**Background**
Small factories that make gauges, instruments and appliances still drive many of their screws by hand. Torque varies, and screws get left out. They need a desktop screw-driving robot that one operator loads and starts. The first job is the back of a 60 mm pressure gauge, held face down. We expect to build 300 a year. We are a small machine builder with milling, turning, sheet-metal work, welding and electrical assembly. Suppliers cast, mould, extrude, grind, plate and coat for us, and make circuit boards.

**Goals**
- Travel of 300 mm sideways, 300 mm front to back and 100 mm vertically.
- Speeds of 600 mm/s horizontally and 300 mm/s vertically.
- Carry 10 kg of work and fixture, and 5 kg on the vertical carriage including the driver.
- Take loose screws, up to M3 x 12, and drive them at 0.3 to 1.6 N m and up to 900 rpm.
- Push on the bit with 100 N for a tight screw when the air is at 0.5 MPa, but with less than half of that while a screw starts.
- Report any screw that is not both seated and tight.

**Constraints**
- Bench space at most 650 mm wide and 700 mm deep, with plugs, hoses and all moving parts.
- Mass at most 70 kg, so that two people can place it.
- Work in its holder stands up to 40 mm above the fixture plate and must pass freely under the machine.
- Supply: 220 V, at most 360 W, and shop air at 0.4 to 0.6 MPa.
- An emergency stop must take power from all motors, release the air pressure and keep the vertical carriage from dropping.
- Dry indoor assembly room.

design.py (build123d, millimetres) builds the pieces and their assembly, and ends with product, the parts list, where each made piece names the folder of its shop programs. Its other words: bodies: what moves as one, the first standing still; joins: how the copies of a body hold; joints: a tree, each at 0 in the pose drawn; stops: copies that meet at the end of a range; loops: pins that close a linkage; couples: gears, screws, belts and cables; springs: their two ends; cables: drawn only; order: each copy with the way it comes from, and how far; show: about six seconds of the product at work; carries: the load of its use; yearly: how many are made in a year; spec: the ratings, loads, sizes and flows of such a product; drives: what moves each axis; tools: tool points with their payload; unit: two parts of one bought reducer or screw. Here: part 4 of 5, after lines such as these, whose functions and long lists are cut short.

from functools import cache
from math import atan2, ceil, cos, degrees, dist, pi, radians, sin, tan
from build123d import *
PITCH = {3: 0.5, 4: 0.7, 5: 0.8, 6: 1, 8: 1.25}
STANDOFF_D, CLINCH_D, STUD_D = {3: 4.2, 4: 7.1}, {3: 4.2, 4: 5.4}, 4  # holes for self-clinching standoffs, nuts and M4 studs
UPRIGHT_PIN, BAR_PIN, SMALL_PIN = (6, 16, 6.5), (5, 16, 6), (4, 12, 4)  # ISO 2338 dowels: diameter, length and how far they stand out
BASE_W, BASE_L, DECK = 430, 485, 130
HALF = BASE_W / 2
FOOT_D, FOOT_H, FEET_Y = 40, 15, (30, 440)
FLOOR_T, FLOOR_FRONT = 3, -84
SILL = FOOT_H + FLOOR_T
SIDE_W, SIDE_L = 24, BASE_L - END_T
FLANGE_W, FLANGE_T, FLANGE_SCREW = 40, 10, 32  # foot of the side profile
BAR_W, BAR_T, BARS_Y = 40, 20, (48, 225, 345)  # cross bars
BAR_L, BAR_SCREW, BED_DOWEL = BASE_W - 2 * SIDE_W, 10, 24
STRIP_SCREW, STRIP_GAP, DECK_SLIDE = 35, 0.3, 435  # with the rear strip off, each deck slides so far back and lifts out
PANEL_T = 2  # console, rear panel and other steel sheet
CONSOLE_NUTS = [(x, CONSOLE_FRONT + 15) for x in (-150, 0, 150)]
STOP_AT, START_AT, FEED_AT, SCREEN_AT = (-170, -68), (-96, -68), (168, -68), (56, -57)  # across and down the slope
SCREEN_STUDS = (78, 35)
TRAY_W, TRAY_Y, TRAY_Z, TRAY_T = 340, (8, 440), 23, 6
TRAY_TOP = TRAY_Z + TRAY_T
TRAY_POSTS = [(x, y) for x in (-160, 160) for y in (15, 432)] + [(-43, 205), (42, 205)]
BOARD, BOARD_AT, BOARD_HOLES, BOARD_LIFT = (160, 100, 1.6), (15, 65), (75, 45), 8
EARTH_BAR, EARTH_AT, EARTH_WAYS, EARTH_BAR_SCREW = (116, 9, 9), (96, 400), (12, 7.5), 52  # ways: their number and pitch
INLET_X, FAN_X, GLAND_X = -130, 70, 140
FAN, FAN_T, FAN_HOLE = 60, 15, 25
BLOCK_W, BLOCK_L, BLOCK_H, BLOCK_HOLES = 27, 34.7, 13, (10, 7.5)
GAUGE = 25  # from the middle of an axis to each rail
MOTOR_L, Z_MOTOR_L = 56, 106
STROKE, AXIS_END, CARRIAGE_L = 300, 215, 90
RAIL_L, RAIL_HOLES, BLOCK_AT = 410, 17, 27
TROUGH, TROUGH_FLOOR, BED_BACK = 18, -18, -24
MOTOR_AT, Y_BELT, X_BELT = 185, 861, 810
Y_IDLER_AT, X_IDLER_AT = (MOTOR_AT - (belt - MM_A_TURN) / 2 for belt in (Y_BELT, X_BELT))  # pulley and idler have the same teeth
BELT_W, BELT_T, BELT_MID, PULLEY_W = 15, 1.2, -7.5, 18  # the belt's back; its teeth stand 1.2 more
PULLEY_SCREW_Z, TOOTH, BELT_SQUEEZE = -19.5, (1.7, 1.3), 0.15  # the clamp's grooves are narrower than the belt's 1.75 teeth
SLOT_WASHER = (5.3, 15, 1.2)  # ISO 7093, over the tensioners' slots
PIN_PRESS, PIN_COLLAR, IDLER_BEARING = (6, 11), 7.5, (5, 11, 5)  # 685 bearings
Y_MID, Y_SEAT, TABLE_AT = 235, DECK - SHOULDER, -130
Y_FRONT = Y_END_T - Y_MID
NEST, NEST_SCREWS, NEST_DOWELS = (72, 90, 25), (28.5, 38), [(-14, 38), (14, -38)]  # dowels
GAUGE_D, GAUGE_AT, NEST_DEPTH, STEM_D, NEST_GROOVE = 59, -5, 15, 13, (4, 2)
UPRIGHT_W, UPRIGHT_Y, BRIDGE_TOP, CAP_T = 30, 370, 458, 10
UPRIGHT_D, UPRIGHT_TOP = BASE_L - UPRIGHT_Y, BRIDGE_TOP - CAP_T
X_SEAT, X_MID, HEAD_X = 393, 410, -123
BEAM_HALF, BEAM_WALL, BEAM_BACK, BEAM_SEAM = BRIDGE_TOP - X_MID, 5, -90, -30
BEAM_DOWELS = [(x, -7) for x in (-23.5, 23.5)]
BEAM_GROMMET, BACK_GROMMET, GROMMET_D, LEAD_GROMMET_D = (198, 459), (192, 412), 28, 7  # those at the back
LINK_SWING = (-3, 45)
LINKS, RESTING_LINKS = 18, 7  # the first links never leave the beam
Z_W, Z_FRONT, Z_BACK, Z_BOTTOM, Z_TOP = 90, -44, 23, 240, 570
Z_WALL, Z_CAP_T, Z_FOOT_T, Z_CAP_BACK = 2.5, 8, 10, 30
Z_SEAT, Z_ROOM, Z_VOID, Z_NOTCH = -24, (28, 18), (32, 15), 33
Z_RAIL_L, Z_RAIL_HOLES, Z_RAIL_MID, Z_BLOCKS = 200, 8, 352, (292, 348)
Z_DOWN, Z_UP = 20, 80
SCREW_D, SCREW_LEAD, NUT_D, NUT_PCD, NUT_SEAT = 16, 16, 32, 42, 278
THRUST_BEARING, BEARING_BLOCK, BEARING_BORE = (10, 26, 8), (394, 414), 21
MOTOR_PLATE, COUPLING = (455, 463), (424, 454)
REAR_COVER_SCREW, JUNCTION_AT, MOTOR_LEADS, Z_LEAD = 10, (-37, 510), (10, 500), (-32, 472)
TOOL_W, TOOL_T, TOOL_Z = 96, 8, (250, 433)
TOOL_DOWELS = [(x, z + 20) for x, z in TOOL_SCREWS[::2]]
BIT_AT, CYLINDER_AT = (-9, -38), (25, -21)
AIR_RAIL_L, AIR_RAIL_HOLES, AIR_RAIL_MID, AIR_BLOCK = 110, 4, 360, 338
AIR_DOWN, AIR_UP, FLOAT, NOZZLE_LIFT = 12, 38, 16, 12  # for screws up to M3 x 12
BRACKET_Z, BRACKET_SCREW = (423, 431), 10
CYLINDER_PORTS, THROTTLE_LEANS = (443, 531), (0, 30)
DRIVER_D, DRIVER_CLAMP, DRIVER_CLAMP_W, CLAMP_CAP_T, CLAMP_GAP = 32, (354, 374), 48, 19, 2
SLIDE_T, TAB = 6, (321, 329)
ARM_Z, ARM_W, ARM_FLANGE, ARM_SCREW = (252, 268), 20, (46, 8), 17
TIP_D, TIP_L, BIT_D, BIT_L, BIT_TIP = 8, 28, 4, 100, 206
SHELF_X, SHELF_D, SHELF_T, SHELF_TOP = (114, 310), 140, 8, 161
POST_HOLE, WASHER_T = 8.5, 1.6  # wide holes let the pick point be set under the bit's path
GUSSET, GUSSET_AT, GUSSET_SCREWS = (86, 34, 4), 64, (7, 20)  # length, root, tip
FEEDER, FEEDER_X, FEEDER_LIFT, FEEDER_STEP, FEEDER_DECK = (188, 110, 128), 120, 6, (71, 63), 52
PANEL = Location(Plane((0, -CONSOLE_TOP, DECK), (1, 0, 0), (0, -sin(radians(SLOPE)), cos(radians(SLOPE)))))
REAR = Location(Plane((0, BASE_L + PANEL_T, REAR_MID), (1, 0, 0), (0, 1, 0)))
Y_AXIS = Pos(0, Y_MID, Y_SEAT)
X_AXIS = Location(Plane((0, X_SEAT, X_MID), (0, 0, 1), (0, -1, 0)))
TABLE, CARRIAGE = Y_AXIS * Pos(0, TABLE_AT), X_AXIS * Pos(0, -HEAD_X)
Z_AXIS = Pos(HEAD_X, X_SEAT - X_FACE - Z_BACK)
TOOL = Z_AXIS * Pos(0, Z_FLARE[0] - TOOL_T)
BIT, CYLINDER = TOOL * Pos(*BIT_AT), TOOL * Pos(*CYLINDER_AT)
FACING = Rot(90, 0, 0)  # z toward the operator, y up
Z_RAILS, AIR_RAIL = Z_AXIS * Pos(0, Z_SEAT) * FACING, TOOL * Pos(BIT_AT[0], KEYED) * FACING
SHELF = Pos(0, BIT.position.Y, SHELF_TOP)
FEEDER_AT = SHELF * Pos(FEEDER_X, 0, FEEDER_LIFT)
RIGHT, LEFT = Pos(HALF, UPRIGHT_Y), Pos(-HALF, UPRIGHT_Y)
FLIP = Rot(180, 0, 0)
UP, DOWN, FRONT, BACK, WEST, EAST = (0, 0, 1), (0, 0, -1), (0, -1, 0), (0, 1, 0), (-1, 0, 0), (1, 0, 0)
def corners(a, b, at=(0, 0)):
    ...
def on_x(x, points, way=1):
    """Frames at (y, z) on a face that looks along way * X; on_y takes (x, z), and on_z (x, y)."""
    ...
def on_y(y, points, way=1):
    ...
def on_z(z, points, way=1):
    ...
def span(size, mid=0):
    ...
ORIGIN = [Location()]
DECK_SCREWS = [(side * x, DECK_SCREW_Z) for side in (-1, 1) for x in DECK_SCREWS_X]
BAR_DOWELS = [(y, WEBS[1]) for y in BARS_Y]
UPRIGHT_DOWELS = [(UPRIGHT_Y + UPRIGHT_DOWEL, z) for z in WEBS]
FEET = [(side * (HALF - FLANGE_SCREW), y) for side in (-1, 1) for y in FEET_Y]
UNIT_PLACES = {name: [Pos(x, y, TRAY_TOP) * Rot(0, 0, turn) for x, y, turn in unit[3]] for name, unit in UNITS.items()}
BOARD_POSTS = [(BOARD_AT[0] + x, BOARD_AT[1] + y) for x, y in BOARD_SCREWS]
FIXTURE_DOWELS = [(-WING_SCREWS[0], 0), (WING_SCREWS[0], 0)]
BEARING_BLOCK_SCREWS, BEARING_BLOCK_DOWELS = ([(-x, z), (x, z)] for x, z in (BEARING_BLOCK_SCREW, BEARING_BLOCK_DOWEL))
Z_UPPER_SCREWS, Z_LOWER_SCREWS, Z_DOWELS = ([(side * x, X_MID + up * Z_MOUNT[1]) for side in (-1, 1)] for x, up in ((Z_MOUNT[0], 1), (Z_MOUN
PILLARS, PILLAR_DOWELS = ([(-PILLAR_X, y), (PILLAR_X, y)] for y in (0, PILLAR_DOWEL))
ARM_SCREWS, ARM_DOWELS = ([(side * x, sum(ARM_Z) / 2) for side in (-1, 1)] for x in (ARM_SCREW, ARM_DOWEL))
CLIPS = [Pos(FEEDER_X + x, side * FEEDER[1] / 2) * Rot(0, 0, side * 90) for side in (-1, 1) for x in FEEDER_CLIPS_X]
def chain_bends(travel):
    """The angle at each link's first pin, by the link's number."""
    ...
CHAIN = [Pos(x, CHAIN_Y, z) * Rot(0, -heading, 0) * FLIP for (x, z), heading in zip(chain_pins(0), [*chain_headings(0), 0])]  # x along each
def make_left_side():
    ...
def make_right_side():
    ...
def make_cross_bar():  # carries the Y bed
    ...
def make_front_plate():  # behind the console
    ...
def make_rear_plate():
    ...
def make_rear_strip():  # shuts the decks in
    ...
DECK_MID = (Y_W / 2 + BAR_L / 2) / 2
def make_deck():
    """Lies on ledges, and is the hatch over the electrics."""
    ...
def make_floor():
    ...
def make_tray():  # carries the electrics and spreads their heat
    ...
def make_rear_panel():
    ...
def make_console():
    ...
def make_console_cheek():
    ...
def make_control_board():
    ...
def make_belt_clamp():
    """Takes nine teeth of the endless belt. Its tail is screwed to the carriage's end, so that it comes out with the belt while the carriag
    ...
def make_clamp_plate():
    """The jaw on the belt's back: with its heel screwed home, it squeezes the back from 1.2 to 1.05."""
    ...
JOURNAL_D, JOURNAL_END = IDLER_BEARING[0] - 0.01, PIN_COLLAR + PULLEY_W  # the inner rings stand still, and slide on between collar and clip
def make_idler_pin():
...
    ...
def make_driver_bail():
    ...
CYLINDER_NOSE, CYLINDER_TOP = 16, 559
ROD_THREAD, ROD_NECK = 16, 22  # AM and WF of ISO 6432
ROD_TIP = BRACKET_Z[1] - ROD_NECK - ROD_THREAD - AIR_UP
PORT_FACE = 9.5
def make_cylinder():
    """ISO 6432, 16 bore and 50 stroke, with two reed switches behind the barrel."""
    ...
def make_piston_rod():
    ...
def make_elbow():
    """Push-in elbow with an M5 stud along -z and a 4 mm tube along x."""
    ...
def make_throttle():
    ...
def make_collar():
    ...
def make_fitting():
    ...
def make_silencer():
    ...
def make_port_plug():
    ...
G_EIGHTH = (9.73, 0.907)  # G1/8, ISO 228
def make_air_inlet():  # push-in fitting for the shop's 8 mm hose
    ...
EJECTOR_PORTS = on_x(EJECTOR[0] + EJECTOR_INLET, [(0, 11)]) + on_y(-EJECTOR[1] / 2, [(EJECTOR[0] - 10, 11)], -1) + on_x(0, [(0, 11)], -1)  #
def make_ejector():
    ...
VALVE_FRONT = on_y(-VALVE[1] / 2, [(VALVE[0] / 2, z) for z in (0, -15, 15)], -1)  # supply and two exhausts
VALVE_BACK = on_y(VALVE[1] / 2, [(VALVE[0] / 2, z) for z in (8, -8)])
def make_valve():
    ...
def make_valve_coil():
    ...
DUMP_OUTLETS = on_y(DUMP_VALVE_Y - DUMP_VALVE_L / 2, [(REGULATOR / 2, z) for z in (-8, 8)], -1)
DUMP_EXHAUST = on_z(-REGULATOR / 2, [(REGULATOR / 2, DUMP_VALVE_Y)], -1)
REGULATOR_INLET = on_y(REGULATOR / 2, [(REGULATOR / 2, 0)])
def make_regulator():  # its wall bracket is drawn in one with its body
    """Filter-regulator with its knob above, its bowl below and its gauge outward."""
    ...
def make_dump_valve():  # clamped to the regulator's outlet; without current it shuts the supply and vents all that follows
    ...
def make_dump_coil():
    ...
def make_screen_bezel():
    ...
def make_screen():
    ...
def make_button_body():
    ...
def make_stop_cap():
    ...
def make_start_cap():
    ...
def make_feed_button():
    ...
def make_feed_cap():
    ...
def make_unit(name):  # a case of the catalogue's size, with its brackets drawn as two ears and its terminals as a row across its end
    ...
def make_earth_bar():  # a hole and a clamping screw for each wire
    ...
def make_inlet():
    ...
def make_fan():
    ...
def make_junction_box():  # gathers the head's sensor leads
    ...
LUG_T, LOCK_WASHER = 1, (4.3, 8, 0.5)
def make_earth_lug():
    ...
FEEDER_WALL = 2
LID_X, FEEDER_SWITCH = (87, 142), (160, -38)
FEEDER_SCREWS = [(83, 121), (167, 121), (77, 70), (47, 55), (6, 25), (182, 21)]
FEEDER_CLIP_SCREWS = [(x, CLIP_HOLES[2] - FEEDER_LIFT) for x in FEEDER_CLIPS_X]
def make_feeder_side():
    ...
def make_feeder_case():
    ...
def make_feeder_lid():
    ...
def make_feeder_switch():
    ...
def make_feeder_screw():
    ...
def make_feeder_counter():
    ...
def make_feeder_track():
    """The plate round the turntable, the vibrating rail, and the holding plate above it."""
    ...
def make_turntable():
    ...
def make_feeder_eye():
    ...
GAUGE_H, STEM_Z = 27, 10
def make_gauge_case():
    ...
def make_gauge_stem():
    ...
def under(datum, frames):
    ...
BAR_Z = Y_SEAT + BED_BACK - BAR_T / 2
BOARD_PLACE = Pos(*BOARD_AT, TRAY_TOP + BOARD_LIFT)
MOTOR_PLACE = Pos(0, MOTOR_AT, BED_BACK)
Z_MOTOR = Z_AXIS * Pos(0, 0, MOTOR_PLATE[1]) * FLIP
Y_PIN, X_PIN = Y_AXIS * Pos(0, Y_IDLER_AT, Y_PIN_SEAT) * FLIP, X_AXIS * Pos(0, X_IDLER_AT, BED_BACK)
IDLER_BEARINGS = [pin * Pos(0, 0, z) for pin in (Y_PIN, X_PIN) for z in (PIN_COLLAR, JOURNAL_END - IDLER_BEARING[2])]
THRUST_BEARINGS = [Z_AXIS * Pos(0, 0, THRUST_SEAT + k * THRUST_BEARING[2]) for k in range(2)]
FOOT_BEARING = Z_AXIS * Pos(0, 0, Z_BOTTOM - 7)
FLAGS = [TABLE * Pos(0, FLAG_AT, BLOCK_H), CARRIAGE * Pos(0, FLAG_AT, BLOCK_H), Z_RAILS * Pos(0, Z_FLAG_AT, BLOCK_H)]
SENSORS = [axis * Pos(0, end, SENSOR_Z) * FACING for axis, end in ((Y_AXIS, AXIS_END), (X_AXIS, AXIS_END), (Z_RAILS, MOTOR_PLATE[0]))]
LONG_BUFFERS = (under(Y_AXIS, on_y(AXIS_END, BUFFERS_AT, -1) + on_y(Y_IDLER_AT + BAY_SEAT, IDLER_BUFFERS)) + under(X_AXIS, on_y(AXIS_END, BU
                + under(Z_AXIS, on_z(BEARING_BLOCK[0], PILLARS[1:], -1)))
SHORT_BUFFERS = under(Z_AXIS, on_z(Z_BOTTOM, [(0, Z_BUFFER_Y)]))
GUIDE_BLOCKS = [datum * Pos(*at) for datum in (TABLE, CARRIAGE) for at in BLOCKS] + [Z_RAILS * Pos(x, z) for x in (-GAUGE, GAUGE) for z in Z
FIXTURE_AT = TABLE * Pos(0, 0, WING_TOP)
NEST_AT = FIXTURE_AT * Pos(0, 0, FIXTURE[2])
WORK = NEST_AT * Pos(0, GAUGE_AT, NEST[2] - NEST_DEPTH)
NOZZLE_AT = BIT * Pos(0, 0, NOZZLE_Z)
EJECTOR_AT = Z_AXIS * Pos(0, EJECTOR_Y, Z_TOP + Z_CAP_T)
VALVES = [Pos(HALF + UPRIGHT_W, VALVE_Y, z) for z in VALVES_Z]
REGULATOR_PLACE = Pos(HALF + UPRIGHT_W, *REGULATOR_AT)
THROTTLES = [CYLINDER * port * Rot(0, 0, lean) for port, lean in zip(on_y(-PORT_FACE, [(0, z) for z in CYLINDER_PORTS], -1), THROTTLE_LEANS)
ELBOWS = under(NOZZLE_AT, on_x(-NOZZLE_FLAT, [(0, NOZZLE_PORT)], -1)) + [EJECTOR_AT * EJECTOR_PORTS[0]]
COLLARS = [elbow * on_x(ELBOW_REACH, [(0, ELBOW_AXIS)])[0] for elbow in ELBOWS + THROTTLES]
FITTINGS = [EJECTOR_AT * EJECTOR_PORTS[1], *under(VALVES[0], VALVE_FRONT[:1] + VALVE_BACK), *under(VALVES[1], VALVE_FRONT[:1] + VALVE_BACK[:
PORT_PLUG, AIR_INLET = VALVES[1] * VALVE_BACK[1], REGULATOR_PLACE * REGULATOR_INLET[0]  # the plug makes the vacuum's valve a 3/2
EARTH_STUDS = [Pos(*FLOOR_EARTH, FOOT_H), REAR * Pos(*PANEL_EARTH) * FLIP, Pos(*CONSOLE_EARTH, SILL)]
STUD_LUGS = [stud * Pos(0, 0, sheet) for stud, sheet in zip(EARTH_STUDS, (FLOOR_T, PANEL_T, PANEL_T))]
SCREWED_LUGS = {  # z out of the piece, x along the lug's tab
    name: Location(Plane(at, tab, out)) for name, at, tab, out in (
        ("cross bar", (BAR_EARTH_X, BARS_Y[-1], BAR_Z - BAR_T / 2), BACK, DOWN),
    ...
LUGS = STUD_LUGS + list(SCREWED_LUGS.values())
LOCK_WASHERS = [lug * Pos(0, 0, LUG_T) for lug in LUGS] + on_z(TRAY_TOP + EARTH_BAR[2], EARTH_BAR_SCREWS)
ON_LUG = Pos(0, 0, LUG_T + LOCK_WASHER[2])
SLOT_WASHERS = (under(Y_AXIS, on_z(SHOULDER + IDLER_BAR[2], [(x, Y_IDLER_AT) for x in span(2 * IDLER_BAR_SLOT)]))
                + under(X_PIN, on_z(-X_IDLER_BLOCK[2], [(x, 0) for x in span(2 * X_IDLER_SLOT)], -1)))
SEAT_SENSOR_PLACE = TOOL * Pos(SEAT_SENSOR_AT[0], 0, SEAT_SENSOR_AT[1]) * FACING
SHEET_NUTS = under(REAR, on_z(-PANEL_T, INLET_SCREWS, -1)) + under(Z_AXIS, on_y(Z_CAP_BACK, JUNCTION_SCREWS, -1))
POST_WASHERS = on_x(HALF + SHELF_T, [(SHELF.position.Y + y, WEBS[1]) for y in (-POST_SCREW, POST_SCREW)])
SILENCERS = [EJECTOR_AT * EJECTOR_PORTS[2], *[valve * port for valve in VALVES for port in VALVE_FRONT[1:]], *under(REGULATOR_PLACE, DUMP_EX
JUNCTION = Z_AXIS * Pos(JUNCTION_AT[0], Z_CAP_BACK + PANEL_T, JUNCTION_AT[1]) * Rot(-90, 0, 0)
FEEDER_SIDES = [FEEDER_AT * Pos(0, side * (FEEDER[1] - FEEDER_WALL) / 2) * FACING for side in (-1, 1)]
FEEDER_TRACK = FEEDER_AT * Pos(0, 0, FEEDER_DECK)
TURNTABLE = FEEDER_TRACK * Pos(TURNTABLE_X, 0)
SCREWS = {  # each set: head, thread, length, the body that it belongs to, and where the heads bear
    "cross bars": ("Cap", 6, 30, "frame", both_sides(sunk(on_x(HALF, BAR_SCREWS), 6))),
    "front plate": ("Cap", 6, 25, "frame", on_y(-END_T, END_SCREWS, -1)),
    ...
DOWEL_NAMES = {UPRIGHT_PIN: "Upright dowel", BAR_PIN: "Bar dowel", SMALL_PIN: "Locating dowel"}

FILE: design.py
DOWELS = {  # each set: the pin, the copy that it is pressed into, its body, and the faces that it stands out of
    "right upright": (UPRIGHT_PIN, "Right side-1", "frame", on_x(HALF, UPRIGHT_DOWELS)),
    "left upright": (UPRIGHT_PIN, "Left side-1", "frame", on_x(-HALF, UPRIGHT_DOWELS, -1)),
    "beam": (UPRIGHT_PIN, "Beam-1", "frame", under(X_AXIS, on_y(AXIS_END, BEAM_DOWELS) + on_y(-AXIS_END, BEAM_DOWELS, -1))),
    "left side": (BAR_PIN, "Left side-1", "frame", on_x(-BAR_L / 2, BAR_DOWELS)),
    "right side": (BAR_PIN, "Right side-1", "frame", on_x(BAR_L / 2, BAR_DOWELS, -1)),
    "front bar": (BAR_PIN, "Cross bar-1", "frame", on_z(Y_SEAT + BED_BACK, [(BED_DOWEL, BARS_Y[0])])),
    "rear bar": (BAR_PIN, "Cross bar-3", "frame", on_z(Y_SEAT + BED_BACK, [(BED_DOWEL, BARS_Y[-1])])),
    "decks": (SMALL_PIN, "Front plate-1", "frame", on_y(0, DECK_SCREWS)),
    "z body": (SMALL_PIN, "X carriage-1", "carriage", under(Z_AXIS, on_y(Z_BACK, Z_DOWELS, -1))),
    "bearing block": (SMALL_PIN, "Z body-1", "carriage", under(Z_AXIS, on_y(Z_ROOM[1], BEARING_BLOCK_DOWELS, -1))),  # their tails stand out behind, to be drawn
    **{f"pillar {k}": (SMALL_PIN, f"Motor pillar-{k}", "carriage", under(Z_AXIS * Pos(*at, BEARING_BLOCK[1]), PILLAR_ENDS)) for k, at in enumerate(PILLARS, 1)},
    "tool plate": (SMALL_PIN, "Z carriage-1", "head", under(TOOL, on_y(TOOL_T, TOOL_DOWELS, -1))),
    "nozzle arm": (SMALL_PIN, "Tool plate-1", "head", under(BIT, on_y(-BIT_AT[1], ARM_DOWELS, -1))),
}


def dowels(pin):
    d, length, proud = pin
    return [frame * Pos(0, 0, proud - length) * make_dowel(d, length) for entry in DOWELS.values() if entry[0] == pin for frame in entry[3]]


def screws(*size):
    return [frame * make_screw(*size) for entry in SCREWS.values() if entry[:3] == size for frame in entry[4]]


def screw_name(kind, size, length):
    return f"{kind} screw M{size}x{length}"


def copies(piece, first, last=None):
    return [f"{piece}-{k}" for k in range(first, (last or first) + 1)]


def numbered(sets, piece_of):
    """The copies' names for each set of screws or dowels."""
    names, counts = {}, {}
    for name, entry in sets.items():
        piece = piece_of(entry)
        first = counts.get(piece, 0) + 1
        counts[piece] = first + len(entry[-1]) - 1
        names[name] = copies(piece, first, counts[piece])
    return names


if __name__ == "__main__":
    assembly = Compound(children=[
        Pos(-HALF, 0, 0) * make_left_side(),  # Left side-1
        Pos(HALF, 0, 0) * make_right_side(),  # Right side-1
        *[Pos(0, y, BAR_Z) * bar for bar in [make_cross_bar()] for y in BARS_Y],  # Cross bar
        Location() * make_front_plate(),  # Front plate-1
        Pos(0, BASE_L, 0) * make_rear_plate(),  # Rear plate-1
        Pos(0, BASE_L, 0) * make_rear_strip(),  # Rear strip-1
        *[Pos(side * DECK_MID, SIDE_L / 2, DECK) * deck for deck in [make_deck()] for side in (-1, 1)],  # Deck
        Pos(0, 0, FOOT_H) * make_floor(),  # Floor-1
        *[Pos(*at) * foot for foot in [make_foot()] for at in FEET],  # Foot
        Pos(0, 0, TRAY_Z) * make_tray(),  # Tray-1
        *[Pos(*at, FOOT_H) * make_ring(4, STANDOFF_D[4], TRAY_Z - FOOT_H) for at in TRAY_POSTS],  # Tray standoff
        *[Pos(*at, TRAY_Z) * make_ring(3, STANDOFF_D[3], TRAY_T + BOARD_LIFT) for at in BOARD_POSTS],  # Board standoff
        BOARD_PLACE * make_control_board(),  # Control board-1
        UNIT_PLACES["Motor supply"][0] * make_unit("Motor supply"),  # Motor supply-1
        UNIT_PLACES["Logic supply"][0] * make_unit("Logic supply"),  # Logic supply-1
        UNIT_PLACES["Feeder supply"][0] * make_unit("Feeder supply"),  # Feeder supply-1
        UNIT_PLACES["Driver supply"][0] * make_unit("Driver supply"),  # Driver supply-1
        *[place * make_unit("Stepper drive") for place in UNIT_PLACES["Stepper drive"]],  # Stepper drive
        UNIT_PLACES["Stop relay"][0] * make_unit("Stop relay"),  # Stop relay-1
        UNIT_PLACES["Mains filter"][0] * make_unit("Mains filter"),  # Mains filter-1
        *[place * make_clinch_stud() for place in EARTH_STUDS],  # Earth stud
        *[place * make_earth_lug() for place in LUGS],  # Earth lug
        *[place * make_ring(*LOCK_WASHER) for place in LOCK_WASHERS],  # Earth washer
        *[place * ON_LUG * make_nut(4, 7, 3.2) for place in STUD_LUGS],  # Earth nut
        Pos(*EARTH_AT, TRAY_TOP) * make_earth_bar(),  # Earth bar-1
        REAR * make_rear_panel(),  # Rear panel-1
        REAR * Pos(INLET_X, 0) * make_inlet(),  # Mains inlet-1
        REAR * Pos(FAN_X, 0, -PANEL_T) * make_fan(),  # Fan-1
        REAR * Pos(GLAND_X, 0) * make_gland(),  # Gland-1
        REAR * Pos(GLAND_X, 0, -PANEL_T) * FLIP * make_nut(12, 15, 4),  # Gland nut-1
        Location() * make_console(),  # Console-1
        *[Location(Plane.YZ.offset(x)) * cheek for cheek in [make_console_cheek()] for x in (-HALF, HALF - PANEL_T)],  # Console cheek
        *[Pos(*at, SILL + PANEL_T) * make_clinch_nut(4) for at in CONSOLE_NUTS],  # Clinch nut
        *[place * make_clinch_nut(3) for place in SHEET_NUTS],  # Small clinch nut
        PANEL * Pos(*SCREEN_AT) * make_screen_bezel(),  # Screen bezel-1
        PANEL * Pos(*SCREEN_AT) * make_screen(),  # Screen-1
        *[PANEL * Pos(*at, -PANEL_T) * FLIP * make_nut(3, 5.5, 2.4) for at in corners(*SCREEN_STUDS, SCREEN_AT)],  # Screen nut
        PANEL * Pos(*STOP_AT) * make_button_body(),  # Stop button-1
        PANEL * Pos(*STOP_AT) * make_stop_cap(),  # Stop cap-1
        PANEL * Pos(*START_AT) * make_button_body(),  # Start button-1
        PANEL * Pos(*START_AT) * make_start_cap(),  # Start cap-1
        *[PANEL * Pos(*at, -PANEL_T) * FLIP * make_nut(22, 26, 4) for at in (STOP_AT, START_AT)],  # Button nut
        PANEL * Pos(*FEED_AT) * make_feed_button(),  # Feed button-1
        PANEL * Pos(*FEED_AT) * make_feed_cap(),  # Feed cap-1
        PANEL * Pos(*FEED_AT, -PANEL_T) * FLIP * make_nut(16, 19, 3),  # Feed button nut-1
        Y_AXIS * make_y_bed(),  # Y bed-1
        Y_AXIS * Pos(0, Y_FRONT) * make_y_front_end(),  # Y front end-1
        Y_AXIS * Pos(0, AXIS_END) * make_y_rear_end(),  # Y rear end-1
        Y_AXIS * make_y_cover(),  # Y cover-1
        Y_AXIS * Pos(0, Y_IDLER_AT) * make_y_idler_bar(),  # Y idler bar-1
        Y_AXIS * make_belt(Y_IDLER_AT),  # Y belt-1
        TABLE * make_saddle(),  # Saddle-1
        FIXTURE_AT * make_fixture_plate(),  # Fixture plate-1
        NEST_AT * make_nest(),  # Nest-1
        *[FIXTURE_AT * Pos(*at, -6.5) * make_dowel(5, 10) for at in FIXTURE_DOWELS],  # Fixture dowel
        *[NEST_AT * Pos(*at, -6) * make_dowel(5, 10) for at in NEST_DOWELS],  # Fixture dowel
        WORK * make_gauge_case(),  # Gauge case-1
        WORK * Pos(0, -GAUGE_D / 2 - 1, STEM_Z) * FACING * make_gauge_stem(),  # Gauge stem-1
        LEFT * make_left_upright(),  # Left upright-1
        RIGHT * make_right_upright(),  # Right upright-1
        *dowels(UPRIGHT_PIN),  # Upright dowel
        *dowels(BAR_PIN),  # Bar dowel
        *dowels(SMALL_PIN),  # Locating dowel
        LEFT * Pos(0, 0, UPRIGHT_TOP) * make_left_cap(),  # Left cap-1
        RIGHT * Pos(0, 0, UPRIGHT_TOP) * make_right_cap(),  # Right cap-1
        X_AXIS * make_beam(),  # Beam-1
        X_AXIS * Pos(0, 0, BEAM_BACK) * make_beam_back(),  # Beam back-1
        X_AXIS * Pos(0, 0, X_SEAT - UPRIGHT_Y) * make_x_cover(),  # X cover-1
        X_PIN * make_x_idler_block(),  # X idler block-1
        X_AXIS * make_belt(X_IDLER_AT),  # X belt-1
        CARRIAGE * make_x_carriage(),  # X carriage-1
        Pos(*BEAM_GROMMET, BRIDGE_TOP) * make_grommet(GROMMET_D, BEAM_WALL),  # Grommet-1
        on_y(X_SEAT - BEAM_BACK + PANEL_T, [BACK_GROMMET])[0] * make_grommet(GROMMET_D, PANEL_T),  # Back grommet-1
        Z_AXIS * on_y(Z_CAP_BACK + PANEL_T, [MOTOR_LEADS])[0] * make_grommet(GROMMET_D, PANEL_T),  # Back grommet-2
        Z_AXIS * on_y(Z_CAP_BACK + PANEL_T, [Z_LEAD])[0] * make_grommet(LEAD_GROMMET_D, PANEL_T),  # Lead grommet-1
        *[axis * Pos(x, 0) * make_rail(RAIL_L, RAIL_HOLES) for axis in (Y_AXIS, X_AXIS) for x in (-GAUGE, GAUGE)],  # Long rail
        *[place * make_block() for place in GUIDE_BLOCKS],  # Guide block
        *[axis * MOTOR_PLACE * make_motor(MOTOR_L) for axis in (Y_AXIS, X_AXIS)],  # Motor
        *[axis * MOTOR_PLACE * make_rotor() for axis in (Y_AXIS, X_AXIS)],  # Rotor
        *[axis * Pos(0, MOTOR_AT) * make_pulley() for axis in (Y_AXIS, X_AXIS)],  # Pulley
        *[place * pin for pin in [make_idler_pin()] for place in (Y_PIN, X_PIN)],  # Idler pin
        *[place * Pos(0, 0, PIN_COLLAR) * roller for roller in [make_idler_roller()] for place in (Y_PIN, X_PIN)],  # Idler roller
        *[place * make_bearing_ring(*IDLER_BEARING, False) for place in IDLER_BEARINGS],  # Idler inner ring
        *[place * make_bearing_ring(*IDLER_BEARING, True) for place in IDLER_BEARINGS],  # Idler outer ring
        *[place * Pos(0, 0, IDLER_BEARING[2]) * make_ring(5.1, 7, PULLEY_W - 2 * IDLER_BEARING[2]) for place in IDLER_BEARINGS[::2]],  # Idler spacer
        *[place * Pos(0, 0, JOURNAL_END + 0.05) * Rot(0, 0, 90) * make_e_clip() for place in (Y_PIN, X_PIN)],  # Idler clip
        *[place * make_ring(*SLOT_WASHER) for place in SLOT_WASHERS],  # Slot washer
        *[place * clamp for clamp in [make_belt_clamp()] for place in (TABLE, CARRIAGE)],  # Belt clamp
        *[place * plate for plate in [make_clamp_plate()] for place in (TABLE, CARRIAGE)],  # Clamp plate
        *[place * flag for flag in [make_home_flag()] for place in FLAGS],  # Home flag
        *[place * make_sensor() for place in SENSORS],  # Home sensor
        *[place * make_buffer(18) for place in LONG_BUFFERS],  # Long buffer
        *[place * make_buffer(10) for place in SHORT_BUFFERS],  # Short buffer
        CHAIN[0] * Rot(0, 0, 180) * make_chain_end(True),  # Chain fixed end-1
        *[place * make_chain_link() for place in CHAIN[:-1]],  # Chain link
        CHAIN[-1] * FLIP * make_chain_end(False),  # Chain moving end-1
        Z_AXIS * make_z_body(),  # Z body-1
        Z_AXIS * Pos(0, 0, Z_TOP) * make_z_cap(),  # Z cap-1
        Z_AXIS * Pos(0, 0, Z_BOTTOM) * make_z_foot(),  # Z foot-1
        Z_AXIS * Pos(0, Z_FRONT) * FACING * make_z_cover(),  # Z cover-1
        Z_AXIS * Pos(0, Z_CAP_BACK) * FACING * make_z_back(),  # Z back-1
        Z_AXIS * Pos(CHAIN_BRACKET_AT) * make_chain_bracket(),  # Chain bracket-1
        JUNCTION * make_junction_box(),  # Junction box-1
        *[Z_RAILS * Pos(x, Z_RAIL_MID) * make_rail(Z_RAIL_L, Z_RAIL_HOLES) for x in (-GAUGE, GAUGE)],  # Z rail
        Z_AXIS * Pos(0, 0, BEARING_BLOCK[1]) * make_bearing_block(),  # Bearing block-1
        Z_AXIS * Pos(0, 0, THRUST_TOP) * make_bearing_retainer(),  # Bearing retainer-1
        *[place * make_bearing_ring(*THRUST_BEARING, False) for place in THRUST_BEARINGS],  # Thrust inner ring
        *[place * make_bearing_ring(*THRUST_BEARING, True) for place in THRUST_BEARINGS],  # Thrust outer ring
        FOOT_BEARING * make_bearing_ring(8, 22, 7, False),  # Foot inner ring-1
        FOOT_BEARING * make_bearing_ring(8, 22, 7, True),  # Foot outer ring-1
        Z_AXIS * make_ball_screw(),  # Ball screw-1
        Z_AXIS * Pos(0, 0, NUT_SEAT) * make_ball_nut(),  # Ball nut-1
        Z_AXIS * Pos(0, 0, THRUST_TOP) * make_screw_nut(),  # Bearing nut-1
        Z_AXIS * make_coupling(),  # Coupling-1
        *[Z_AXIS * Pos(*at, BEARING_BLOCK[1]) * pillar for pillar in [make_motor_pillar()] for at in PILLARS],  # Motor pillar
        Z_AXIS * Pos(0, 0, MOTOR_PLATE[1]) * make_motor_plate(),  # Motor plate-1
        Z_MOTOR * make_motor(Z_MOTOR_L),  # Z motor-1
        Z_MOTOR * Rot(0, 0, 90) * make_rotor(),  # Z rotor-1
        Z_AXIS * Pos(0, 0, NUT_SEAT) * make_nut_bracket(),  # Nut bracket-1
        Z_AXIS * make_z_carriage(),  # Z carriage-1
        TOOL * make_tool_plate(),  # Tool plate-1
        AIR_RAIL * Pos(0, AIR_RAIL_MID) * make_rail(AIR_RAIL_L, AIR_RAIL_HOLES),  # Air rail-1
        SEAT_SENSOR_PLACE * make_seat_sensor(),  # Seat sensor-1
        CYLINDER * Pos(0, 0, BRACKET_Z[0]) * make_cylinder_bracket(),  # Cylinder bracket-1
        CYLINDER * make_cylinder(),  # Cylinder-1
        CYLINDER * make_piston_rod(),  # Piston rod-1
        CYLINDER * Pos(0, 0, BRACKET_Z[0] - 6) * Rot(0, 0, 30) * make_nut(16, 22, 6),  # Cylinder nut-1
        CYLINDER * Pos(0, 0, TAB[1]) * make_push_rod(),  # Push rod-1
        CYLINDER * Pos(0, 0, TAB[1] + PUSH_ROD[-1][1]) * make_nut(6, 10, 3),  # Rod nut-1
        CYLINDER * Pos(0, 0, TAB[0]) * FLIP * make_lock_nut(),  # Lifting nut-1
        CYLINDER * Pos(0, 0, TAB[1]) * make_float_spring(),  # Float spring-1
        BIT * make_driver_slide(),  # Driver slide-1
        BIT * Pos(0, 0, DRIVER_CLAMP[0]) * make_clamp_cap(),  # Clamp cap-1
        BIT * make_driver_body(),  # Driver body-1
        BIT * make_driver_lever(),  # Driver lever-1
        BIT * make_driver_gear_case(),  # Driver gear case-1
        BIT * make_driver_nose(),  # Driver nose-1
        BIT * make_driver_chuck(),  # Driver chuck-1
        BIT * make_driver_plug(),  # Driver plug-1
        BIT * make_driver_cord(),  # Driver cord-1
        BIT * make_driver_bail(),  # Driver bail-1
        BIT * Pos(0, 0, BIT_TIP) * make_bit(),  # Bit-1
        BIT * Pos(0, 0, ARM_Z[0]) * make_nozzle_arm(),  # Nozzle arm-1
        NOZZLE_AT * make_nozzle(),  # Nozzle-1
        NOZZLE_AT * make_nozzle_tip(),  # Nozzle tip-1
        NOZZLE_AT * Pos(0, 0, STEM_END) * make_nozzle_cap(),  # Nozzle cap-1
        NOZZLE_AT * Pos(0, 0, STEM_END + SEAL_Z + SEAL_GAP / 2) * make_o_ring(),  # Bit seal-1
        NOZZLE_AT * Pos(0, 0, STEM_END + CAP_FLOOR) * make_ring(*SEAL_WASHER),  # Seal washer-1
        NOZZLE_AT * Pos(0, 0, TIP_SEAT) * make_nozzle_spring(),  # Nozzle spring-1
        EJECTOR_AT * make_ejector(),  # Ejector-1
        *[place * make_valve() for place in VALVES],  # Valve
        *[place * make_valve_coil() for place in VALVES],  # Valve coil
        REGULATOR_PLACE * make_regulator(),  # Regulator-1
        REGULATOR_PLACE * make_dump_valve(),  # Dump valve-1
        REGULATOR_PLACE * make_dump_coil(),  # Dump valve coil-1
        *[place * make_elbow() for place in ELBOWS],  # Elbow
        *[place * make_throttle() for place in THROTTLES],  # Throttle
        *[place * make_collar() for place in COLLARS[:2]],  # Elbow collar
        *[place * make_collar() for place in COLLARS[2:]],  # Throttle collar
        *[place * make_fitting() for place in FITTINGS],  # Fitting
        *[place * make_silencer() for place in SILENCERS],  # Silencer
        PORT_PLUG * make_port_plug(),  # Port plug-1
        AIR_INLET * make_air_inlet(),  # Air inlet-1
        SHELF * make_shelf(),  # Shelf-1
        Pos(HALF, SHELF.position.Y) * make_shelf_post(),  # Shelf post-1
        *[place * make_ring(6.4, 12, WASHER_T) for place in POST_WASHERS],  # Post washer
        *[SHELF * Pos(HALF + SHELF_T, y, -SHELF_T) * gusset for gusset in [make_gusset()] for y in (-GUSSET_AT, GUSSET_AT)],  # Gusset
        *[SHELF * place * clip for clip in [make_feeder_clip()] for place in CLIPS],  # Feeder clip
        FEEDER_AT * make_feeder_case(),  # Feeder case-1
        *[place * make_feeder_side() for place in FEEDER_SIDES],  # Feeder side
        *[FEEDER_AT * frame * make_feeder_screw() for side in (-1, 1) for frame in on_y(side * FEEDER[1] / 2, FEEDER_SCREWS, side)],  # Feeder screw
        FEEDER_AT * make_feeder_lid(),  # Feeder lid-1
        FEEDER_AT * Pos(*FEEDER_SWITCH, FEEDER[2]) * make_feeder_switch(),  # Feeder switch-1
        FEEDER_AT * Pos(FEEDER_STEP[0], -24, 96) * make_feeder_counter(),  # Feeder counter-1

        FEEDER_TRACK * make_feeder_track(),  # Feeder track-1
        TURNTABLE * make_turntable(),  # Feeder turntable-1
        *[FEEDER_TRACK * Pos(9, y, 4) * make_feeder_eye() for y in (-23, 23)],  # Feeder eye
        *screws("Button", 3, 6),  # Button screw M3x6
        *screws("Button", 3, 8),  # Button screw M3x8
        *screws("Button", 3, 10),  # Button screw M3x10
        *screws("Button", 3, 12),  # Button screw M3x12
        *screws("Button", 4, 8),  # Button screw M4x8
        *screws("Button", 4, 10),  # Button screw M4x10
        *screws("Button", 4, 12),  # Button screw M4x12
        *screws("Button", 5, 12),  # Button screw M5x12
        *screws("Cap", 3, 6),  # Cap screw M3x6
        *screws("Cap", 3, 8),  # Cap screw M3x8
        *screws("Cap", 3, 16),  # Cap screw M3x16
        *screws("Cap", 3, 20),  # Cap screw M3x20
        *screws("Cap", 3, 25),  # Cap screw M3x25
        *screws("Cap", 4, 12),  # Cap screw M4x12
        *screws("Cap", 4, 16),  # Cap screw M4x16
        *screws("Cap", 4, 20),  # Cap screw M4x20
        *screws("Cap", 4, 25),  # Cap screw M4x25
        *screws("Cap", 4, 30),  # Cap screw M4x30
        *screws("Cap", 4, 50),  # Cap screw M4x50
        *screws("Cap", 4, 55),  # Cap screw M4x55
        *screws("Cap", 5, 12),  # Cap screw M5x12
        *screws("Cap", 5, 16),  # Cap screw M5x16
        *screws("Cap", 5, 20),  # Cap screw M5x20
        *screws("Cap", 5, 25),  # Cap screw M5x25
        *screws("Cap", 5, 30),  # Cap screw M5x30
        *screws("Cap", 6, 16),  # Cap screw M6x16
        *screws("Cap", 6, 20),  # Cap screw M6x20
        *screws("Cap", 6, 25),  # Cap screw M6x25
        *screws("Cap", 6, 30),  # Cap screw M6x30
        *screws("Cap", 6, 35),  # Cap screw M6x35
        *screws("Flat", 3, 10),  # Flat screw M3x10
        *screws("Flat", 3, 12),  # Flat screw M3x12
        *screws("Flat", 4, 16),  # Flat screw M4x16
        *screws("Set", 3, 4),  # Set screw M3x4
        *screws("Set", 4, 8),  # Set screw M4x8
        *screws("Set", 4, 12),  # Set screw M4x12
    ])


# ================================================================ The product

OUT_OF_PANEL, INTO_PANEL = tuple(Plane(PANEL).z_dir), tuple(-Plane(PANEL).z_dir)
SCREW_COPIES = numbered(SCREWS, lambda entry: screw_name(*entry[:3]))
DOWEL_COPIES = numbered(DOWELS, lambda entry: DOWEL_NAMES[entry[0]])
MOVING_LINKS = range(RESTING_LINKS + 1, LINKS + 1)  # the others are hinged too, but always lie on the beam and count as frame


def spot(place, *at):
    return tuple((place * Pos(*at, *[0] * (3 - len(at)))).position)


def made(material, finish, *names):
    return {name: {"folder": name.lower().replace(" ", "_"), "material": material, "finish": finish} for name in names}


def bought(what, finish, grams=None, threads=None, **more):
    return {"bought": what, "finish": finish, **({"grams": grams} if grams else {}), **({"threads": threads} if threads else {}), **more}


def threads(frames, d, length, pitch=None, male=False):
    return [{"male": male, "d": d, "pitch": pitch or PITCH[d], "from": spot(frame), "to": spot(frame, 0, 0, -length)} for frame in frames]


GUIDE, STEPPER, BRAKED = "MGN12C linear guide, rail and blocks", "NEMA 23 stepper motor 1.2 N m 3 A", "NEMA 23 closed-loop stepper motor 1.2 N m 3 A with 1000-line encoder and 24 V brake"
DRIVER, FEEDER_NAME, CHAIN_NAME = "inline screwdriver with geared 30 V 60 W motor and clutch, 0.3 to 1.6 N m, 900 rpm", "turntable screw feeder with stepper motor, 15 V 1 A", "drag chain 15 x 30, 28 pitch, with end brackets"
BALL_SCREW, AIR_CYLINDER, VALVE_NAME = "ball screw 1616 with flanged nut", "air cylinder ISO 6432 16 x 50 with two reed switches", "5/2 solenoid valve 4V110-M5 24 V 2.5 W"
SCREEN_NAME, STOP_NAME, START_NAME, FEED_NAME = "5.6 inch touchscreen 24 V 5 W", "emergency stop button 22 mm, latching, 2 NC", "push button switch 22 mm, 2 NO", "square push button switch 16 mm, 1 NO"
ELBOW_NAME, THROTTLE_NAME, THRUST_NAME = "push-in elbow M5 for 4 mm tube", "one-way throttle elbow M5 for 4 mm tube", "angular contact ball bearing 7000, 10 x 26 x 8"
AIR_UNIT = "air service unit: filter-regulator 0.05 to 0.85 MPa with gauge, and 3/2 solenoid dump valve 24 V 2.5 W with soft start"
STUD_M5, BUFFER_STUD = threads(ORIGIN, 5, 4, male=True), threads(ORIGIN, 4, 6, male=True)

PIECES = {
    **made("aluminium 6063-T6", "aluminium", "Left side", "Right side", "Left upright", "Right upright", "Beam", "X cover", "X carriage", "Y bed", "Y cover", "Saddle", "Z body", "Z carriage"),
    **made("aluminium 6061-T6", "aluminium", "Front plate", "Rear plate", "Rear strip", "Deck", "Y front end", "Y rear end", "Y idler bar", "X idler block", "Belt clamp", "Clamp plate", "Fixture plate", "Nest",
           "Left cap", "Right cap", "Z cap", "Z foot", "Bearing block", "Motor pillar", "Motor plate", "Nut bracket", "Tool plate", "Cylinder bracket", "Driver slide", "Clamp cap", "Nozzle arm", "Shelf", "Shelf post", "Gusset"),
    **made("aluminium 5052-H32", "aluminium", "Beam back", "Z cover", "Tray"),
    **made("mild steel S235", "zinc steel", "Cross bar", "Bearing retainer"),
    **made("steel DC01", "#85878a paint", "Console", "Console cheek", "Floor", "Rear panel", "Z back"),
    **made("mild steel S235", "#85878a paint", "Chain bracket"),
    **made("steel DC01", "black paint", "Feeder clip"),
    **made("alloy steel 42CrMo4", "blackened steel", "Idler pin"),
    **made("stainless steel 304", "stainless steel", "Home flag", "Float spring", "Nozzle spring"),
    **made("stainless steel 303", "stainless steel", "Push rod", "Nozzle cap", "Nozzle tip"),
    **made("brass C360", "nickel", "Nozzle"),
    **made("FR4", "green plastic", "Control board"),
    **{screw_name(*entry[:3]): bought(f"{STANDARDS[entry[0]]} M{entry[1]}x{entry[2]}", "stainless steel" if entry[0] == "Button" else "blackened steel") for entry in SCREWS.values()},
    "Tray standoff": {"bought": "STANDOFF M4x8"},
    "Board standoff": {"bought": "STANDOFF M3x14"},
    "Clinch nut": {"bought": "CLINCH M4"},
    "Small clinch nut": {"bought": "CLINCH M3"},
    "Earth stud": {"bought": "STUD M4x12"},
    "Earth nut": {"bought": "ISO4032 M4"},
    "Post washer": {"bought": "ISO7089 M6"},
    "Screen nut": {"bought": "ISO4032 M3"},
    "Rod nut": {"bought": "ISO4035 M6"},
    "Lifting nut": {"bought": "ISO7040 M6"},
    "Fixture dowel": {"bought": "ISO2338 5x10"},
    **{name: {"bought": f"ISO2338 {d}x{length}"} for (d, length, _), name in DOWEL_NAMES.items()},
    "Seal washer": {"bought": "ISO7089 M4"},
    "Slot washer": bought("large washer ISO 7093 M5", "zinc steel", 1.5),
    "Earth washer": bought("serrated lock washer DIN 6798 A M4", "zinc steel", 0.1),
    "Idler clip": {"bought": "DIN6799 4"},
    "Idler inner ring": {"bought": "BEARING 685"},
    "Idler outer ring": {"bought": "BEARING 685"},
    "Foot inner ring": {"bought": "BEARING 608"},
    "Foot outer ring": {"bought": "BEARING 608"},
    "Bit seal": {"bought": "ORING 4x1.5"},
    "Idler spacer": bought("bearing spacer sleeve 5 x 7 x 8", "steel", 1),
    "Gland": {"bought": "GLAND M12"},
    "Gland nut": bought("gland lock nut M12 x 1.5", "black plastic", 1, threads([FLIP], 12, 4, 1.5)),
    "Grommet": bought("rubber grommet 25 x 28 for a 5 mm wall", "black rubber", 2, material="rubber"),
    "Back grommet": bought("rubber grommet 25 x 28 for a 2 mm wall", "black rubber", 2, material="rubber"),
    "Lead grommet": bought("rubber grommet 4 x 7 for a 2 mm wall", "black rubber", 0.3, material="rubber"),
    "Foot": bought("machine foot 40 x 15, rubber on an M8 stud", "black rubber", 35, threads([Pos(0, 0, SILL + FLANGE_T)], 8, FLANGE_T + FLOOR_T, male=True)),
    "Long buffer": bought("polyurethane buffer 8 x 18, 95 Shore A, on an M4 stud", "#c98a2b plastic", 2, BUFFER_STUD),
    "Short buffer": bought("polyurethane buffer 8 x 10 on an M4 stud", "#c98a2b plastic", 2, BUFFER_STUD),
    "Long rail": bought(GUIDE, "steel", 266),
    "Z rail": bought(GUIDE, "steel", 130),
    "Air rail": bought(GUIDE, "steel", 71),
    "Guide block": bought(GUIDE, "steel", 34, threads(on_z(BLOCK_H, corners(*BLOCK_HOLES)), 3, 4.5)),
    "Motor": bought(STEPPER, "black paint", 540),
    "Rotor": bought(STEPPER, "steel", 190),
    "Z motor": bought(BRAKED, "black paint", 1050),
    "Z rotor": bought(BRAKED, "steel", 220),
    "Pulley": bought("timing pulley HTD 3M, 20 teeth, 15 wide, 8 bore", "aluminium", 12, threads(on_x(8, [(0, PULLEY_SCREW_Z)]), 3, 4)),
    "Idler roller": bought("toothed idler pulley HTD 3M, 20 teeth, 15 wide, bored for two 685 bearings", "aluminium", 8),
    "Y belt": bought(f"endless timing belt HTD 3M x 15, steel corded, {Y_BELT} long", "black rubber", 40, material="rubber"),
    "X belt": bought(f"endless timing belt HTD 3M x 15, steel corded, {X_BELT} long", "black rubber", 38, material="rubber"),
    "Home sensor": bought("slotted optical sensor 24 V NPN", "black plastic", 3),
    "Seat sensor": bought("inductive proximity sensor 24 V NPN, side sensing, 2 mm on all metals", "black plastic", 6),
    "Ball screw": bought(BALL_SCREW, "steel", 260, threads([Pos(0, 0, COUPLING[0] - 1)], 10, COUPLING[0] - 1 - BEARING_BLOCK[1], 1, True)),
    "Ball nut": bought(BALL_SCREW, "steel", 210),
    "Bearing nut": bought("self-locking bearing nut M10 x 1", "blackened steel", 7, threads([FLIP], 10, 8, 1)),
    "Thrust inner ring": bought(THRUST_NAME, "steel", 6),
    "Thrust outer ring": bought(THRUST_NAME, "steel", 13),
    "Coupling": bought("flexible beam coupling 25 x 30, 8 to 8", "aluminium", 30, threads(on_y(-COUPLING_D / 2, [(0, z) for z in COUPLING_SCREWS], -1), 4, 8.5)),
    "Chain link": bought(CHAIN_NAME, "black plastic", 8),
    "Chain fixed end": bought(CHAIN_NAME, "black plastic", 7),
    "Chain moving end": bought(CHAIN_NAME, "black plastic", 7),
    "Driver body": bought(DRIVER, "#e8501a plastic", 330),
    "Driver lever": bought(DRIVER, "black plastic", 5),
    "Driver gear case": bought(DRIVER, "aluminium", 160),
    "Driver nose": bought(DRIVER, "blackened steel", 45),
    "Driver chuck": bought(DRIVER, "blackened steel", 20),
    "Driver plug": bought(DRIVER, "chrome", 8),
    "Driver cord": bought(DRIVER, "black rubber", 45),
    "Driver bail": bought(DRIVER, "blackened steel", 2),
    "Bit": bought("cross-head driver bit 4 x 100, half-moon shank, hardened", "blackened steel", 9),
    "Cylinder": bought(AIR_CYLINDER, "stainless steel", 80, threads([Pos(0, 0, BRACKET_Z[1])], 16, CYLINDER_NOSE, 1.5, True) + threads(on_y(-PORT_FACE, [(0, z) for z in CYLINDER_PORTS], -1), 5, 5)),
    "Piston rod": bought(AIR_CYLINDER, "chrome", 30, threads([Pos(0, 0, ROD_TIP) * FLIP], 6, ROD_THREAD, male=True)),
    "Cylinder nut": bought("cylinder nose nut M16 x 1.5", "zinc steel", 9, threads([FLIP], 16, 6, 1.5)),
    "Ejector": bought("vacuum ejector, 1 mm nozzle, M5 ports, with vacuum switch 24 V", "aluminium", 85, threads(EJECTOR_PORTS, 5, 5)),
    "Valve": bought(VALVE_NAME, "aluminium", 70, threads(VALVE_FRONT + VALVE_BACK, 5, 5)),
    "Valve coil": bought(VALVE_NAME, "black plastic", 50),
    "Regulator": bought(AIR_UNIT, "#2b2b2d paint", 260, threads(REGULATOR_INLET, G_EIGHTH[0], 8, G_EIGHTH[1])),
    "Dump valve": bought(AIR_UNIT, "#2b2b2d paint", 120, threads(DUMP_OUTLETS + DUMP_EXHAUST, 5, 5)),
    "Dump valve coil": bought(AIR_UNIT, "black plastic", 50),
    "Elbow": bought(ELBOW_NAME, "black plastic", 4, STUD_M5),
    "Elbow collar": bought(ELBOW_NAME, "#2338b0 plastic", 1),
    "Throttle": bought(THROTTLE_NAME, "nickel", 8, STUD_M5),
    "Throttle collar": bought(THROTTLE_NAME, "white plastic", 1),
    "Fitting": bought("push-in straight fitting M5 for 4 mm tube", "#2338b0 plastic", 4, STUD_M5),
    "Silencer": bought("sintered exhaust silencer M5", "brass", 4, STUD_M5),
    "Port plug": bought("blanking plug M5 with its seal", "nickel", 2, STUD_M5),
    "Air inlet": bought("push-in straight fitting G1/8 for 8 mm tube", "nickel", 14, threads(ORIGIN, G_EIGHTH[0], 6, G_EIGHTH[1], True)),
    "Junction box": bought("sensor junction box, four M8 sockets", "black plastic", 30),
    "Motor supply": bought("enclosed power supply 220 V to 36 V 5.9 A", "zinc steel", 660),
    "Logic supply": bought("enclosed power supply 220 V to 24 V 2.2 A", "zinc steel", 230),
    "Feeder supply": bought("enclosed power supply 220 V to 15 V 1 A", "zinc steel", 130),
    "Driver supply": bought("screwdriver power controller 220 V to 30 V 2 A, with start input and torque signal", "#2b2b2d paint", 600),
    "Stepper drive": bought("stepper drive 20 to 50 V 4.2 A, with plug-in terminals, encoder input and 24 V 0.5 A brake output", "#2b2b2d paint", 280),
    "Stop relay": bought("two-channel safety relay 24 V with monitored reset, four force-guided 8 A contacts and a signal contact", "#d9b310 plastic", 240),
    "Mains filter": bought("mains filter 250 V 6 A", "zinc steel", 130),
    "Earth lug": bought("serrated ring terminal M4 for the earth wire", "brass", 1),
    "Earth bar": bought("brass earth terminal bar, 12 ways", "brass", 80),
    "Mains inlet": bought("mains inlet IEC C14 250 V with switch and 4 A fuse", "black plastic", 35),
    "Fan": bought("fan 60 x 15, 24 V 2 W", "black plastic", 45, threads(on_z(0, corners(FAN_HOLE, FAN_HOLE)), 4, FAN_T)),
    "Screen bezel": bought(SCREEN_NAME, "#12469c plastic", 25, threads(on_z(0, corners(*SCREEN_STUDS)), 3, 7, male=True)),
    "Screen": bought(SCREEN_NAME, "#1c1f2b plastic", 320),
    "Stop button": bought(STOP_NAME, "chrome", 45, threads(ORIGIN, 22, 14, 1, True)),
    "Stop cap": bought(STOP_NAME, "#c4231f plastic", 14),
    "Start button": bought(START_NAME, "chrome", 45, threads(ORIGIN, 22, 14, 1, True)),
    "Start cap": bought(START_NAME, "#1c6b4b plastic", 3),
    "Button nut": bought("panel nut M22 x 1", "zinc steel", 6, threads([FLIP], 22, 4, 1)),
    "Feed button": bought(FEED_NAME, "black plastic", 8, threads(ORIGIN, 16, 12, 1, True)),
    "Feed cap": bought(FEED_NAME, "#169a2e plastic", 1),
    "Feed button nut": bought("panel nut M16 x 1", "black plastic", 1, threads([FLIP], 16, 3, 1)),
    "Feeder case": bought(FEEDER_NAME, "#bdbfc2 paint", 2000),
    "Feeder side": bought(FEEDER_NAME, "#1b1b1b paint", 295, threads(on_z(FEEDER_WALL / 2, FEEDER_CLIP_SCREWS), 3, FEEDER_WALL)),
    "Feeder screw": bought(FEEDER_NAME, "stainless steel", 0.3),
    "Feeder lid": bought(FEEDER_NAME, "#5d4a48 plastic", 14),
    "Feeder switch": bought(FEEDER_NAME, "black plastic", 4),
    "Feeder counter": bought(FEEDER_NAME, "#4a6190 plastic", 10),
    "Feeder track": bought(FEEDER_NAME, "stainless steel", 80),
    "Feeder turntable": bought(FEEDER_NAME, "stainless steel", 30),
    "Feeder eye": bought(FEEDER_NAME, "#2338b0 plastic", 2),
    "Gauge case": bought("pressure gauge 60 mm, the work", "chrome", 70, prop=True),
    "Gauge stem": bought("pressure gauge 60 mm, the work", "brass", 18, prop=True),
}
PIECES["Nozzle"]["threads"] = threads([Pos(0, 0, STEM_END + STUD_L)], FINE[0], STUD_THREAD, FINE[1], True)
PIECES["Nozzle cap"]["threads"] = threads([FLIP], FINE[0], CAP_THREAD, FINE[1])


def one(*pieces):
    return [f"{piece}-1" for piece in pieces]


DRIVER_CASE = one("Driver body", "Driver lever", "Driver gear case", "Driver nose", "Driver plug", "Driver cord", "Driver bail")
FEEDER_CASE = one("Feeder case", "Feeder lid", "Feeder switch", "Feeder counter", "Feeder track") + copies("Feeder side", 1, 2) + copies("Feeder eye", 1, 2) + copies("Feeder screw", 1, 2 * len(FEEDER_SCREWS))

BODIES = {
    "frame": one("Left side"),
    "table": one("Saddle", "Fixture plate", "Nest", "Gauge case", "Gauge stem", "Belt clamp", "Clamp plate", "Home flag") + copies("Guide block", 1, 4) + copies("Fixture dowel", 1, 4),
    "y rotor": one("Rotor", "Pulley"),
    "y idler": one("Idler roller") + copies("Idler outer ring", 1, 2),
    "x rotor": ["Rotor-2", "Pulley-2"],
    "x idler": ["Idler roller-2"] + copies("Idler outer ring", 3, 4),
    "carriage": one("X carriage", "Z body", "Z cap", "Z foot", "Z cover", "Z back", "Chain bracket", "Chain moving end", "Junction box", "Lead grommet", "Bearing block", "Bearing retainer", "Foot outer ring",
                    "Motor plate", "Z motor", "Ejector", "Fitting", "Silencer")
    + ["Belt clamp-2", "Clamp plate-2", "Home flag-2", "Home sensor-3", "Long buffer-9", "Short buffer-1", "Elbow-2", "Elbow collar-2", "Back grommet-2"] + copies("Small clinch nut", 3, 4)
    + copies("Guide block", 5, 8) + copies("Z rail", 1, 2) + copies("Thrust outer ring", 1, 2) + copies("Motor pillar", 1, 2),
    "z rotor": one("Z rotor", "Coupling", "Ball screw", "Bearing nut", "Foot inner ring") + copies("Thrust inner ring", 1, 2),
    "head": one("Z carriage", "Nut bracket", "Ball nut", "Tool plate", "Air rail", "Cylinder bracket", "Cylinder", "Cylinder nut", "Seat sensor",
                "Nozzle arm", "Nozzle", "Nozzle cap", "Nozzle spring", "Bit seal", "Seal washer", "Elbow", "Elbow collar")
    + ["Home flag-3"] + copies("Guide block", 9, 12) + copies("Throttle", 1, 2) + copies("Throttle collar", 1, 2),
    "piston": one("Piston rod", "Push rod", "Rod nut", "Lifting nut", "Float spring"),
    "driver": one("Driver slide", "Clamp cap") + ["Guide block-13"] + DRIVER_CASE,
    "bit": one("Driver chuck", "Bit"),
    "nozzle": one("Nozzle tip"),
    "turntable": one("Feeder turntable"),
    **{f"link {k}": [f"Chain link-{k}"] for k in MOVING_LINKS},
}
for name, entry in SCREWS.items():
    BODIES[entry[3]] += SCREW_COPIES[name]
for name, entry in DOWELS.items():
    BODIES[entry[2]] += DOWEL_COPIES[name]


def link_body(k):
    return f"link {k}" if k in MOVING_LINKS else "frame"


def joint(name, kind, on, moves, at, axis, travel=None, **more):
    return {"name": name, "type": kind, "on": on, "moves": moves, "at": at, "axis": axis, **({"range": travel} if travel else {}), **more}


def link_range(k):
    """The first link that moves can only lift off the beam."""
    low, high = (limit - chain_bends(0)[k] for limit in LINK_SWING)
    return (low if k > MOVING_LINKS[0] else 0, high)


CLEAR_OF_FEEDER = 70  # the controller raises the head so far before X runs over the feeder
JOINTS = [
    joint("y", "slide", "frame", "table", spot(TABLE), BACK, span(STROKE, -TABLE_AT)),
    joint("x", "slide", "frame", "carriage", spot(CARRIAGE), EAST, span(STROKE, -HEAD_X), after={"z": CLEAR_OF_FEEDER}),
    joint("z", "slide", "carriage", "head", spot(Z_AXIS, 0, 0, NUT_SEAT), UP, (-Z_DOWN, Z_UP)),
    joint("air", "slide", "head", "piston", spot(CYLINDER, 0, 0, BRACKET_Z[1]), UP, (-AIR_DOWN, AIR_UP)),
    joint("float", "slide", "piston", "driver", spot(CYLINDER, 0, 0, TAB[1]), UP, (0, FLOAT)),
    joint("spindle", "hinge", "driver", "bit", spot(BIT, 0, 0, NOSE_Z), DOWN),
    joint("nozzle", "slide", "head", "nozzle", spot(NOZZLE_AT, 0, 0, GUIDE_L), UP, (0, NOZZLE_LIFT)),
    joint("y motor", "hinge", "frame", "y rotor", spot(Y_AXIS * MOTOR_PLACE), UP),
    joint("y idler", "hinge", "frame", "y idler", spot(IDLER_BEARINGS[0]), UP),
    joint("x motor", "hinge", "frame", "x rotor", spot(X_AXIS * MOTOR_PLACE), FRONT),
    joint("x idler", "hinge", "frame", "x idler", spot(IDLER_BEARINGS[2]), FRONT),
    joint("z motor", "hinge", "carriage", "z rotor", spot(Z_MOTOR), UP),
    joint("turntable", "hinge", "frame", "turntable", spot(TURNTABLE), UP),
    *[joint(f"link {k}", "hinge", link_body(k - 1), link_body(k), spot(CHAIN[k - 1]), BACK, link_range(k), limp=True) for k in MOVING_LINKS],
]

# ---------------------------------------------------------------- Order of assembly


def put(what, way=UP, travel=40, **more):
    return {"put": [what] if isinstance(what, str) else what, "from": way, "travel": travel, **more}


def first(what):
    return {"put": [what] if isinstance(what, str) else what}


def group(name, steps, way, travel):
    return [{"group": name, "steps": steps}, put(f"@{name}", way, travel)]


def along(names, frames, travel):
    """Each copy comes in along its frame's z; those that come the same way share a step."""
    ways = {}
    for name, frame in zip(names, frames):
        ways.setdefault(tuple(round(v, 6) + 0 for v in Plane(frame).z_dir), []).append(name)
    return [put(some, way, travel) for way, some in ways.items()]


def drive(*sets):
    return [step for name in sets for step in along(SCREW_COPIES[name], SCREWS[name][4], SCREWS[name][2] + 12)]


def press(*sets):
    return [step for name in sets for step in along(DOWEL_COPIES[name], DOWELS[name][3], 15)]


def bearing(name, k=1):
    return [f"{name} inner ring-{k}", f"{name} outer ring-{k}"]


def opposite(way):
    return tuple(-v for v in way)


def earth_steps(k, way):
    """A stud is pressed in from outside; its lug, washer and nut come from `way`, on a spot that is masked from the paint."""
    return [put(f"Earth stud-{k}", opposite(way), 14), *[put(f"Earth {piece}-{k}", way, 12) for piece in ("lug", "washer", "nut")]]


def bond(name):
    """Lug, washer and screw on a piece's bare spot."""
    k, way = len(STUD_LUGS) + list(SCREWED_LUGS).index(name) + 1, tuple(Plane(SCREWED_LUGS[name]).z_dir)
    return [put(f"Earth lug-{k}", way, 10), put(f"Earth washer-{k}", way, 10), *drive(f"{name} earth")]


def deck_steps(k):
    return [{"group": f"deck {k}", "steps": [first(f"Deck-{k}"), *bond(f"deck {k}")]}, {"put": [f"@deck {k}"], "path": [(0, DECK_SLIDE, 0), (0, 0, 20), (0, 100, 0)]}]


def idler_steps(k, way, clip_way):
    """Bearings into the roller, the roller onto its pin from `way`, and the clip."""
    roller = [first(f"Idler roller-{k}"), put(bearing("Idler", 2 * k - 1), opposite(way), 10), put(f"Idler spacer-{k}", way, 16), put(bearing("Idler", 2 * k), way, 10)]
    return [*group(f"roller {k}", roller, way, 30), put(f"Idler clip-{k}", clip_way, 10)]


def belt_axis_steps(name, k, carriage, out, forward, across):
    """Rails, belt, motor and carriage on a bed: `out` is off the rails, `forward` toward the motor, and `across` the third way.

    The clamp is closed on the belt at the bench. Each block slides from its keeper onto its rail, and the carriage is laid on them.
    """
    belt = [first(f"{name.upper()} belt-1"), put(f"Belt clamp-{k}", out, 20), put(f"Clamp plate-{k}", opposite(across), 10), *drive(f"{name} clamp plate")]
    motor = [first([f"Motor-{k}", f"Rotor-{k}"]), put(f"Pulley-{k}", out, 25), *drive(f"{name} pulley")]
    blocks = copies("Guide block", 4 * k - 3, 4 * k)
    slider = [first(carriage), put(f"Home flag-{k}", opposite(out), 20), *drive(f"{name} flag")]
    return [put(copies("Long rail", 2 * k - 1, 2 * k), out, 20), *drive(f"{name} rails"), *group(f"{name} belt", belt, out, 50),
            put(blocks[1::2], opposite(forward), 430), put(blocks[0::2], opposite(forward), 430), *group(f"{name} motor", motor, opposite(out), 100), *drive(f"{name} motor"),
            *group(f"{name} carriage", slider, out, 40), *drive(f"{name} blocks", f"{name} clamp")]


Y_STEPS = [
    first("Y bed-1"), *belt_axis_steps("y", 1, "Saddle-1", UP, BACK, EAST),
    *group("y idler", [first("Y idler bar-1"), put("Idler pin-1", DOWN, 25), *idler_steps(1, DOWN, BACK), put(copies("Long buffer", 3, 4), BACK, 16)], UP, 40),
    put(copies("Slot washer", 1, 2), UP, 10), *drive("y idler"),
    *group("y rear end", [first("Y rear end-1"), put("Home sensor-1", FRONT, 20), *drive("y sensor"), put(copies("Long buffer", 1, 2), FRONT, 12)], BACK, 40), *drive("y rear end"),
    put("Y front end-1", FRONT, 20), *drive("y front end", "y tension"), *bond("y bed"),
]
CONSOLE_STEPS = [
    first("Console-1"), put("Console cheek-1", WEST, 20), put("Console cheek-2", EAST, 20), put(copies("Clinch nut", 1, 3), UP, 6), *earth_steps(3, UP),
    put(one("Screen bezel", "Screen"), OUT_OF_PANEL, 40), put(copies("Screen nut", 1, 4), INTO_PANEL, 8),
    put(one("Stop button", "Stop cap"), OUT_OF_PANEL, 50), put(one("Start button", "Start cap"), OUT_OF_PANEL, 50), put(copies("Button nut", 1, 2), INTO_PANEL, 48),
    put(one("Feed button", "Feed cap"), OUT_OF_PANEL, 30), put("Feed button nut-1", INTO_PANEL, 28),
]
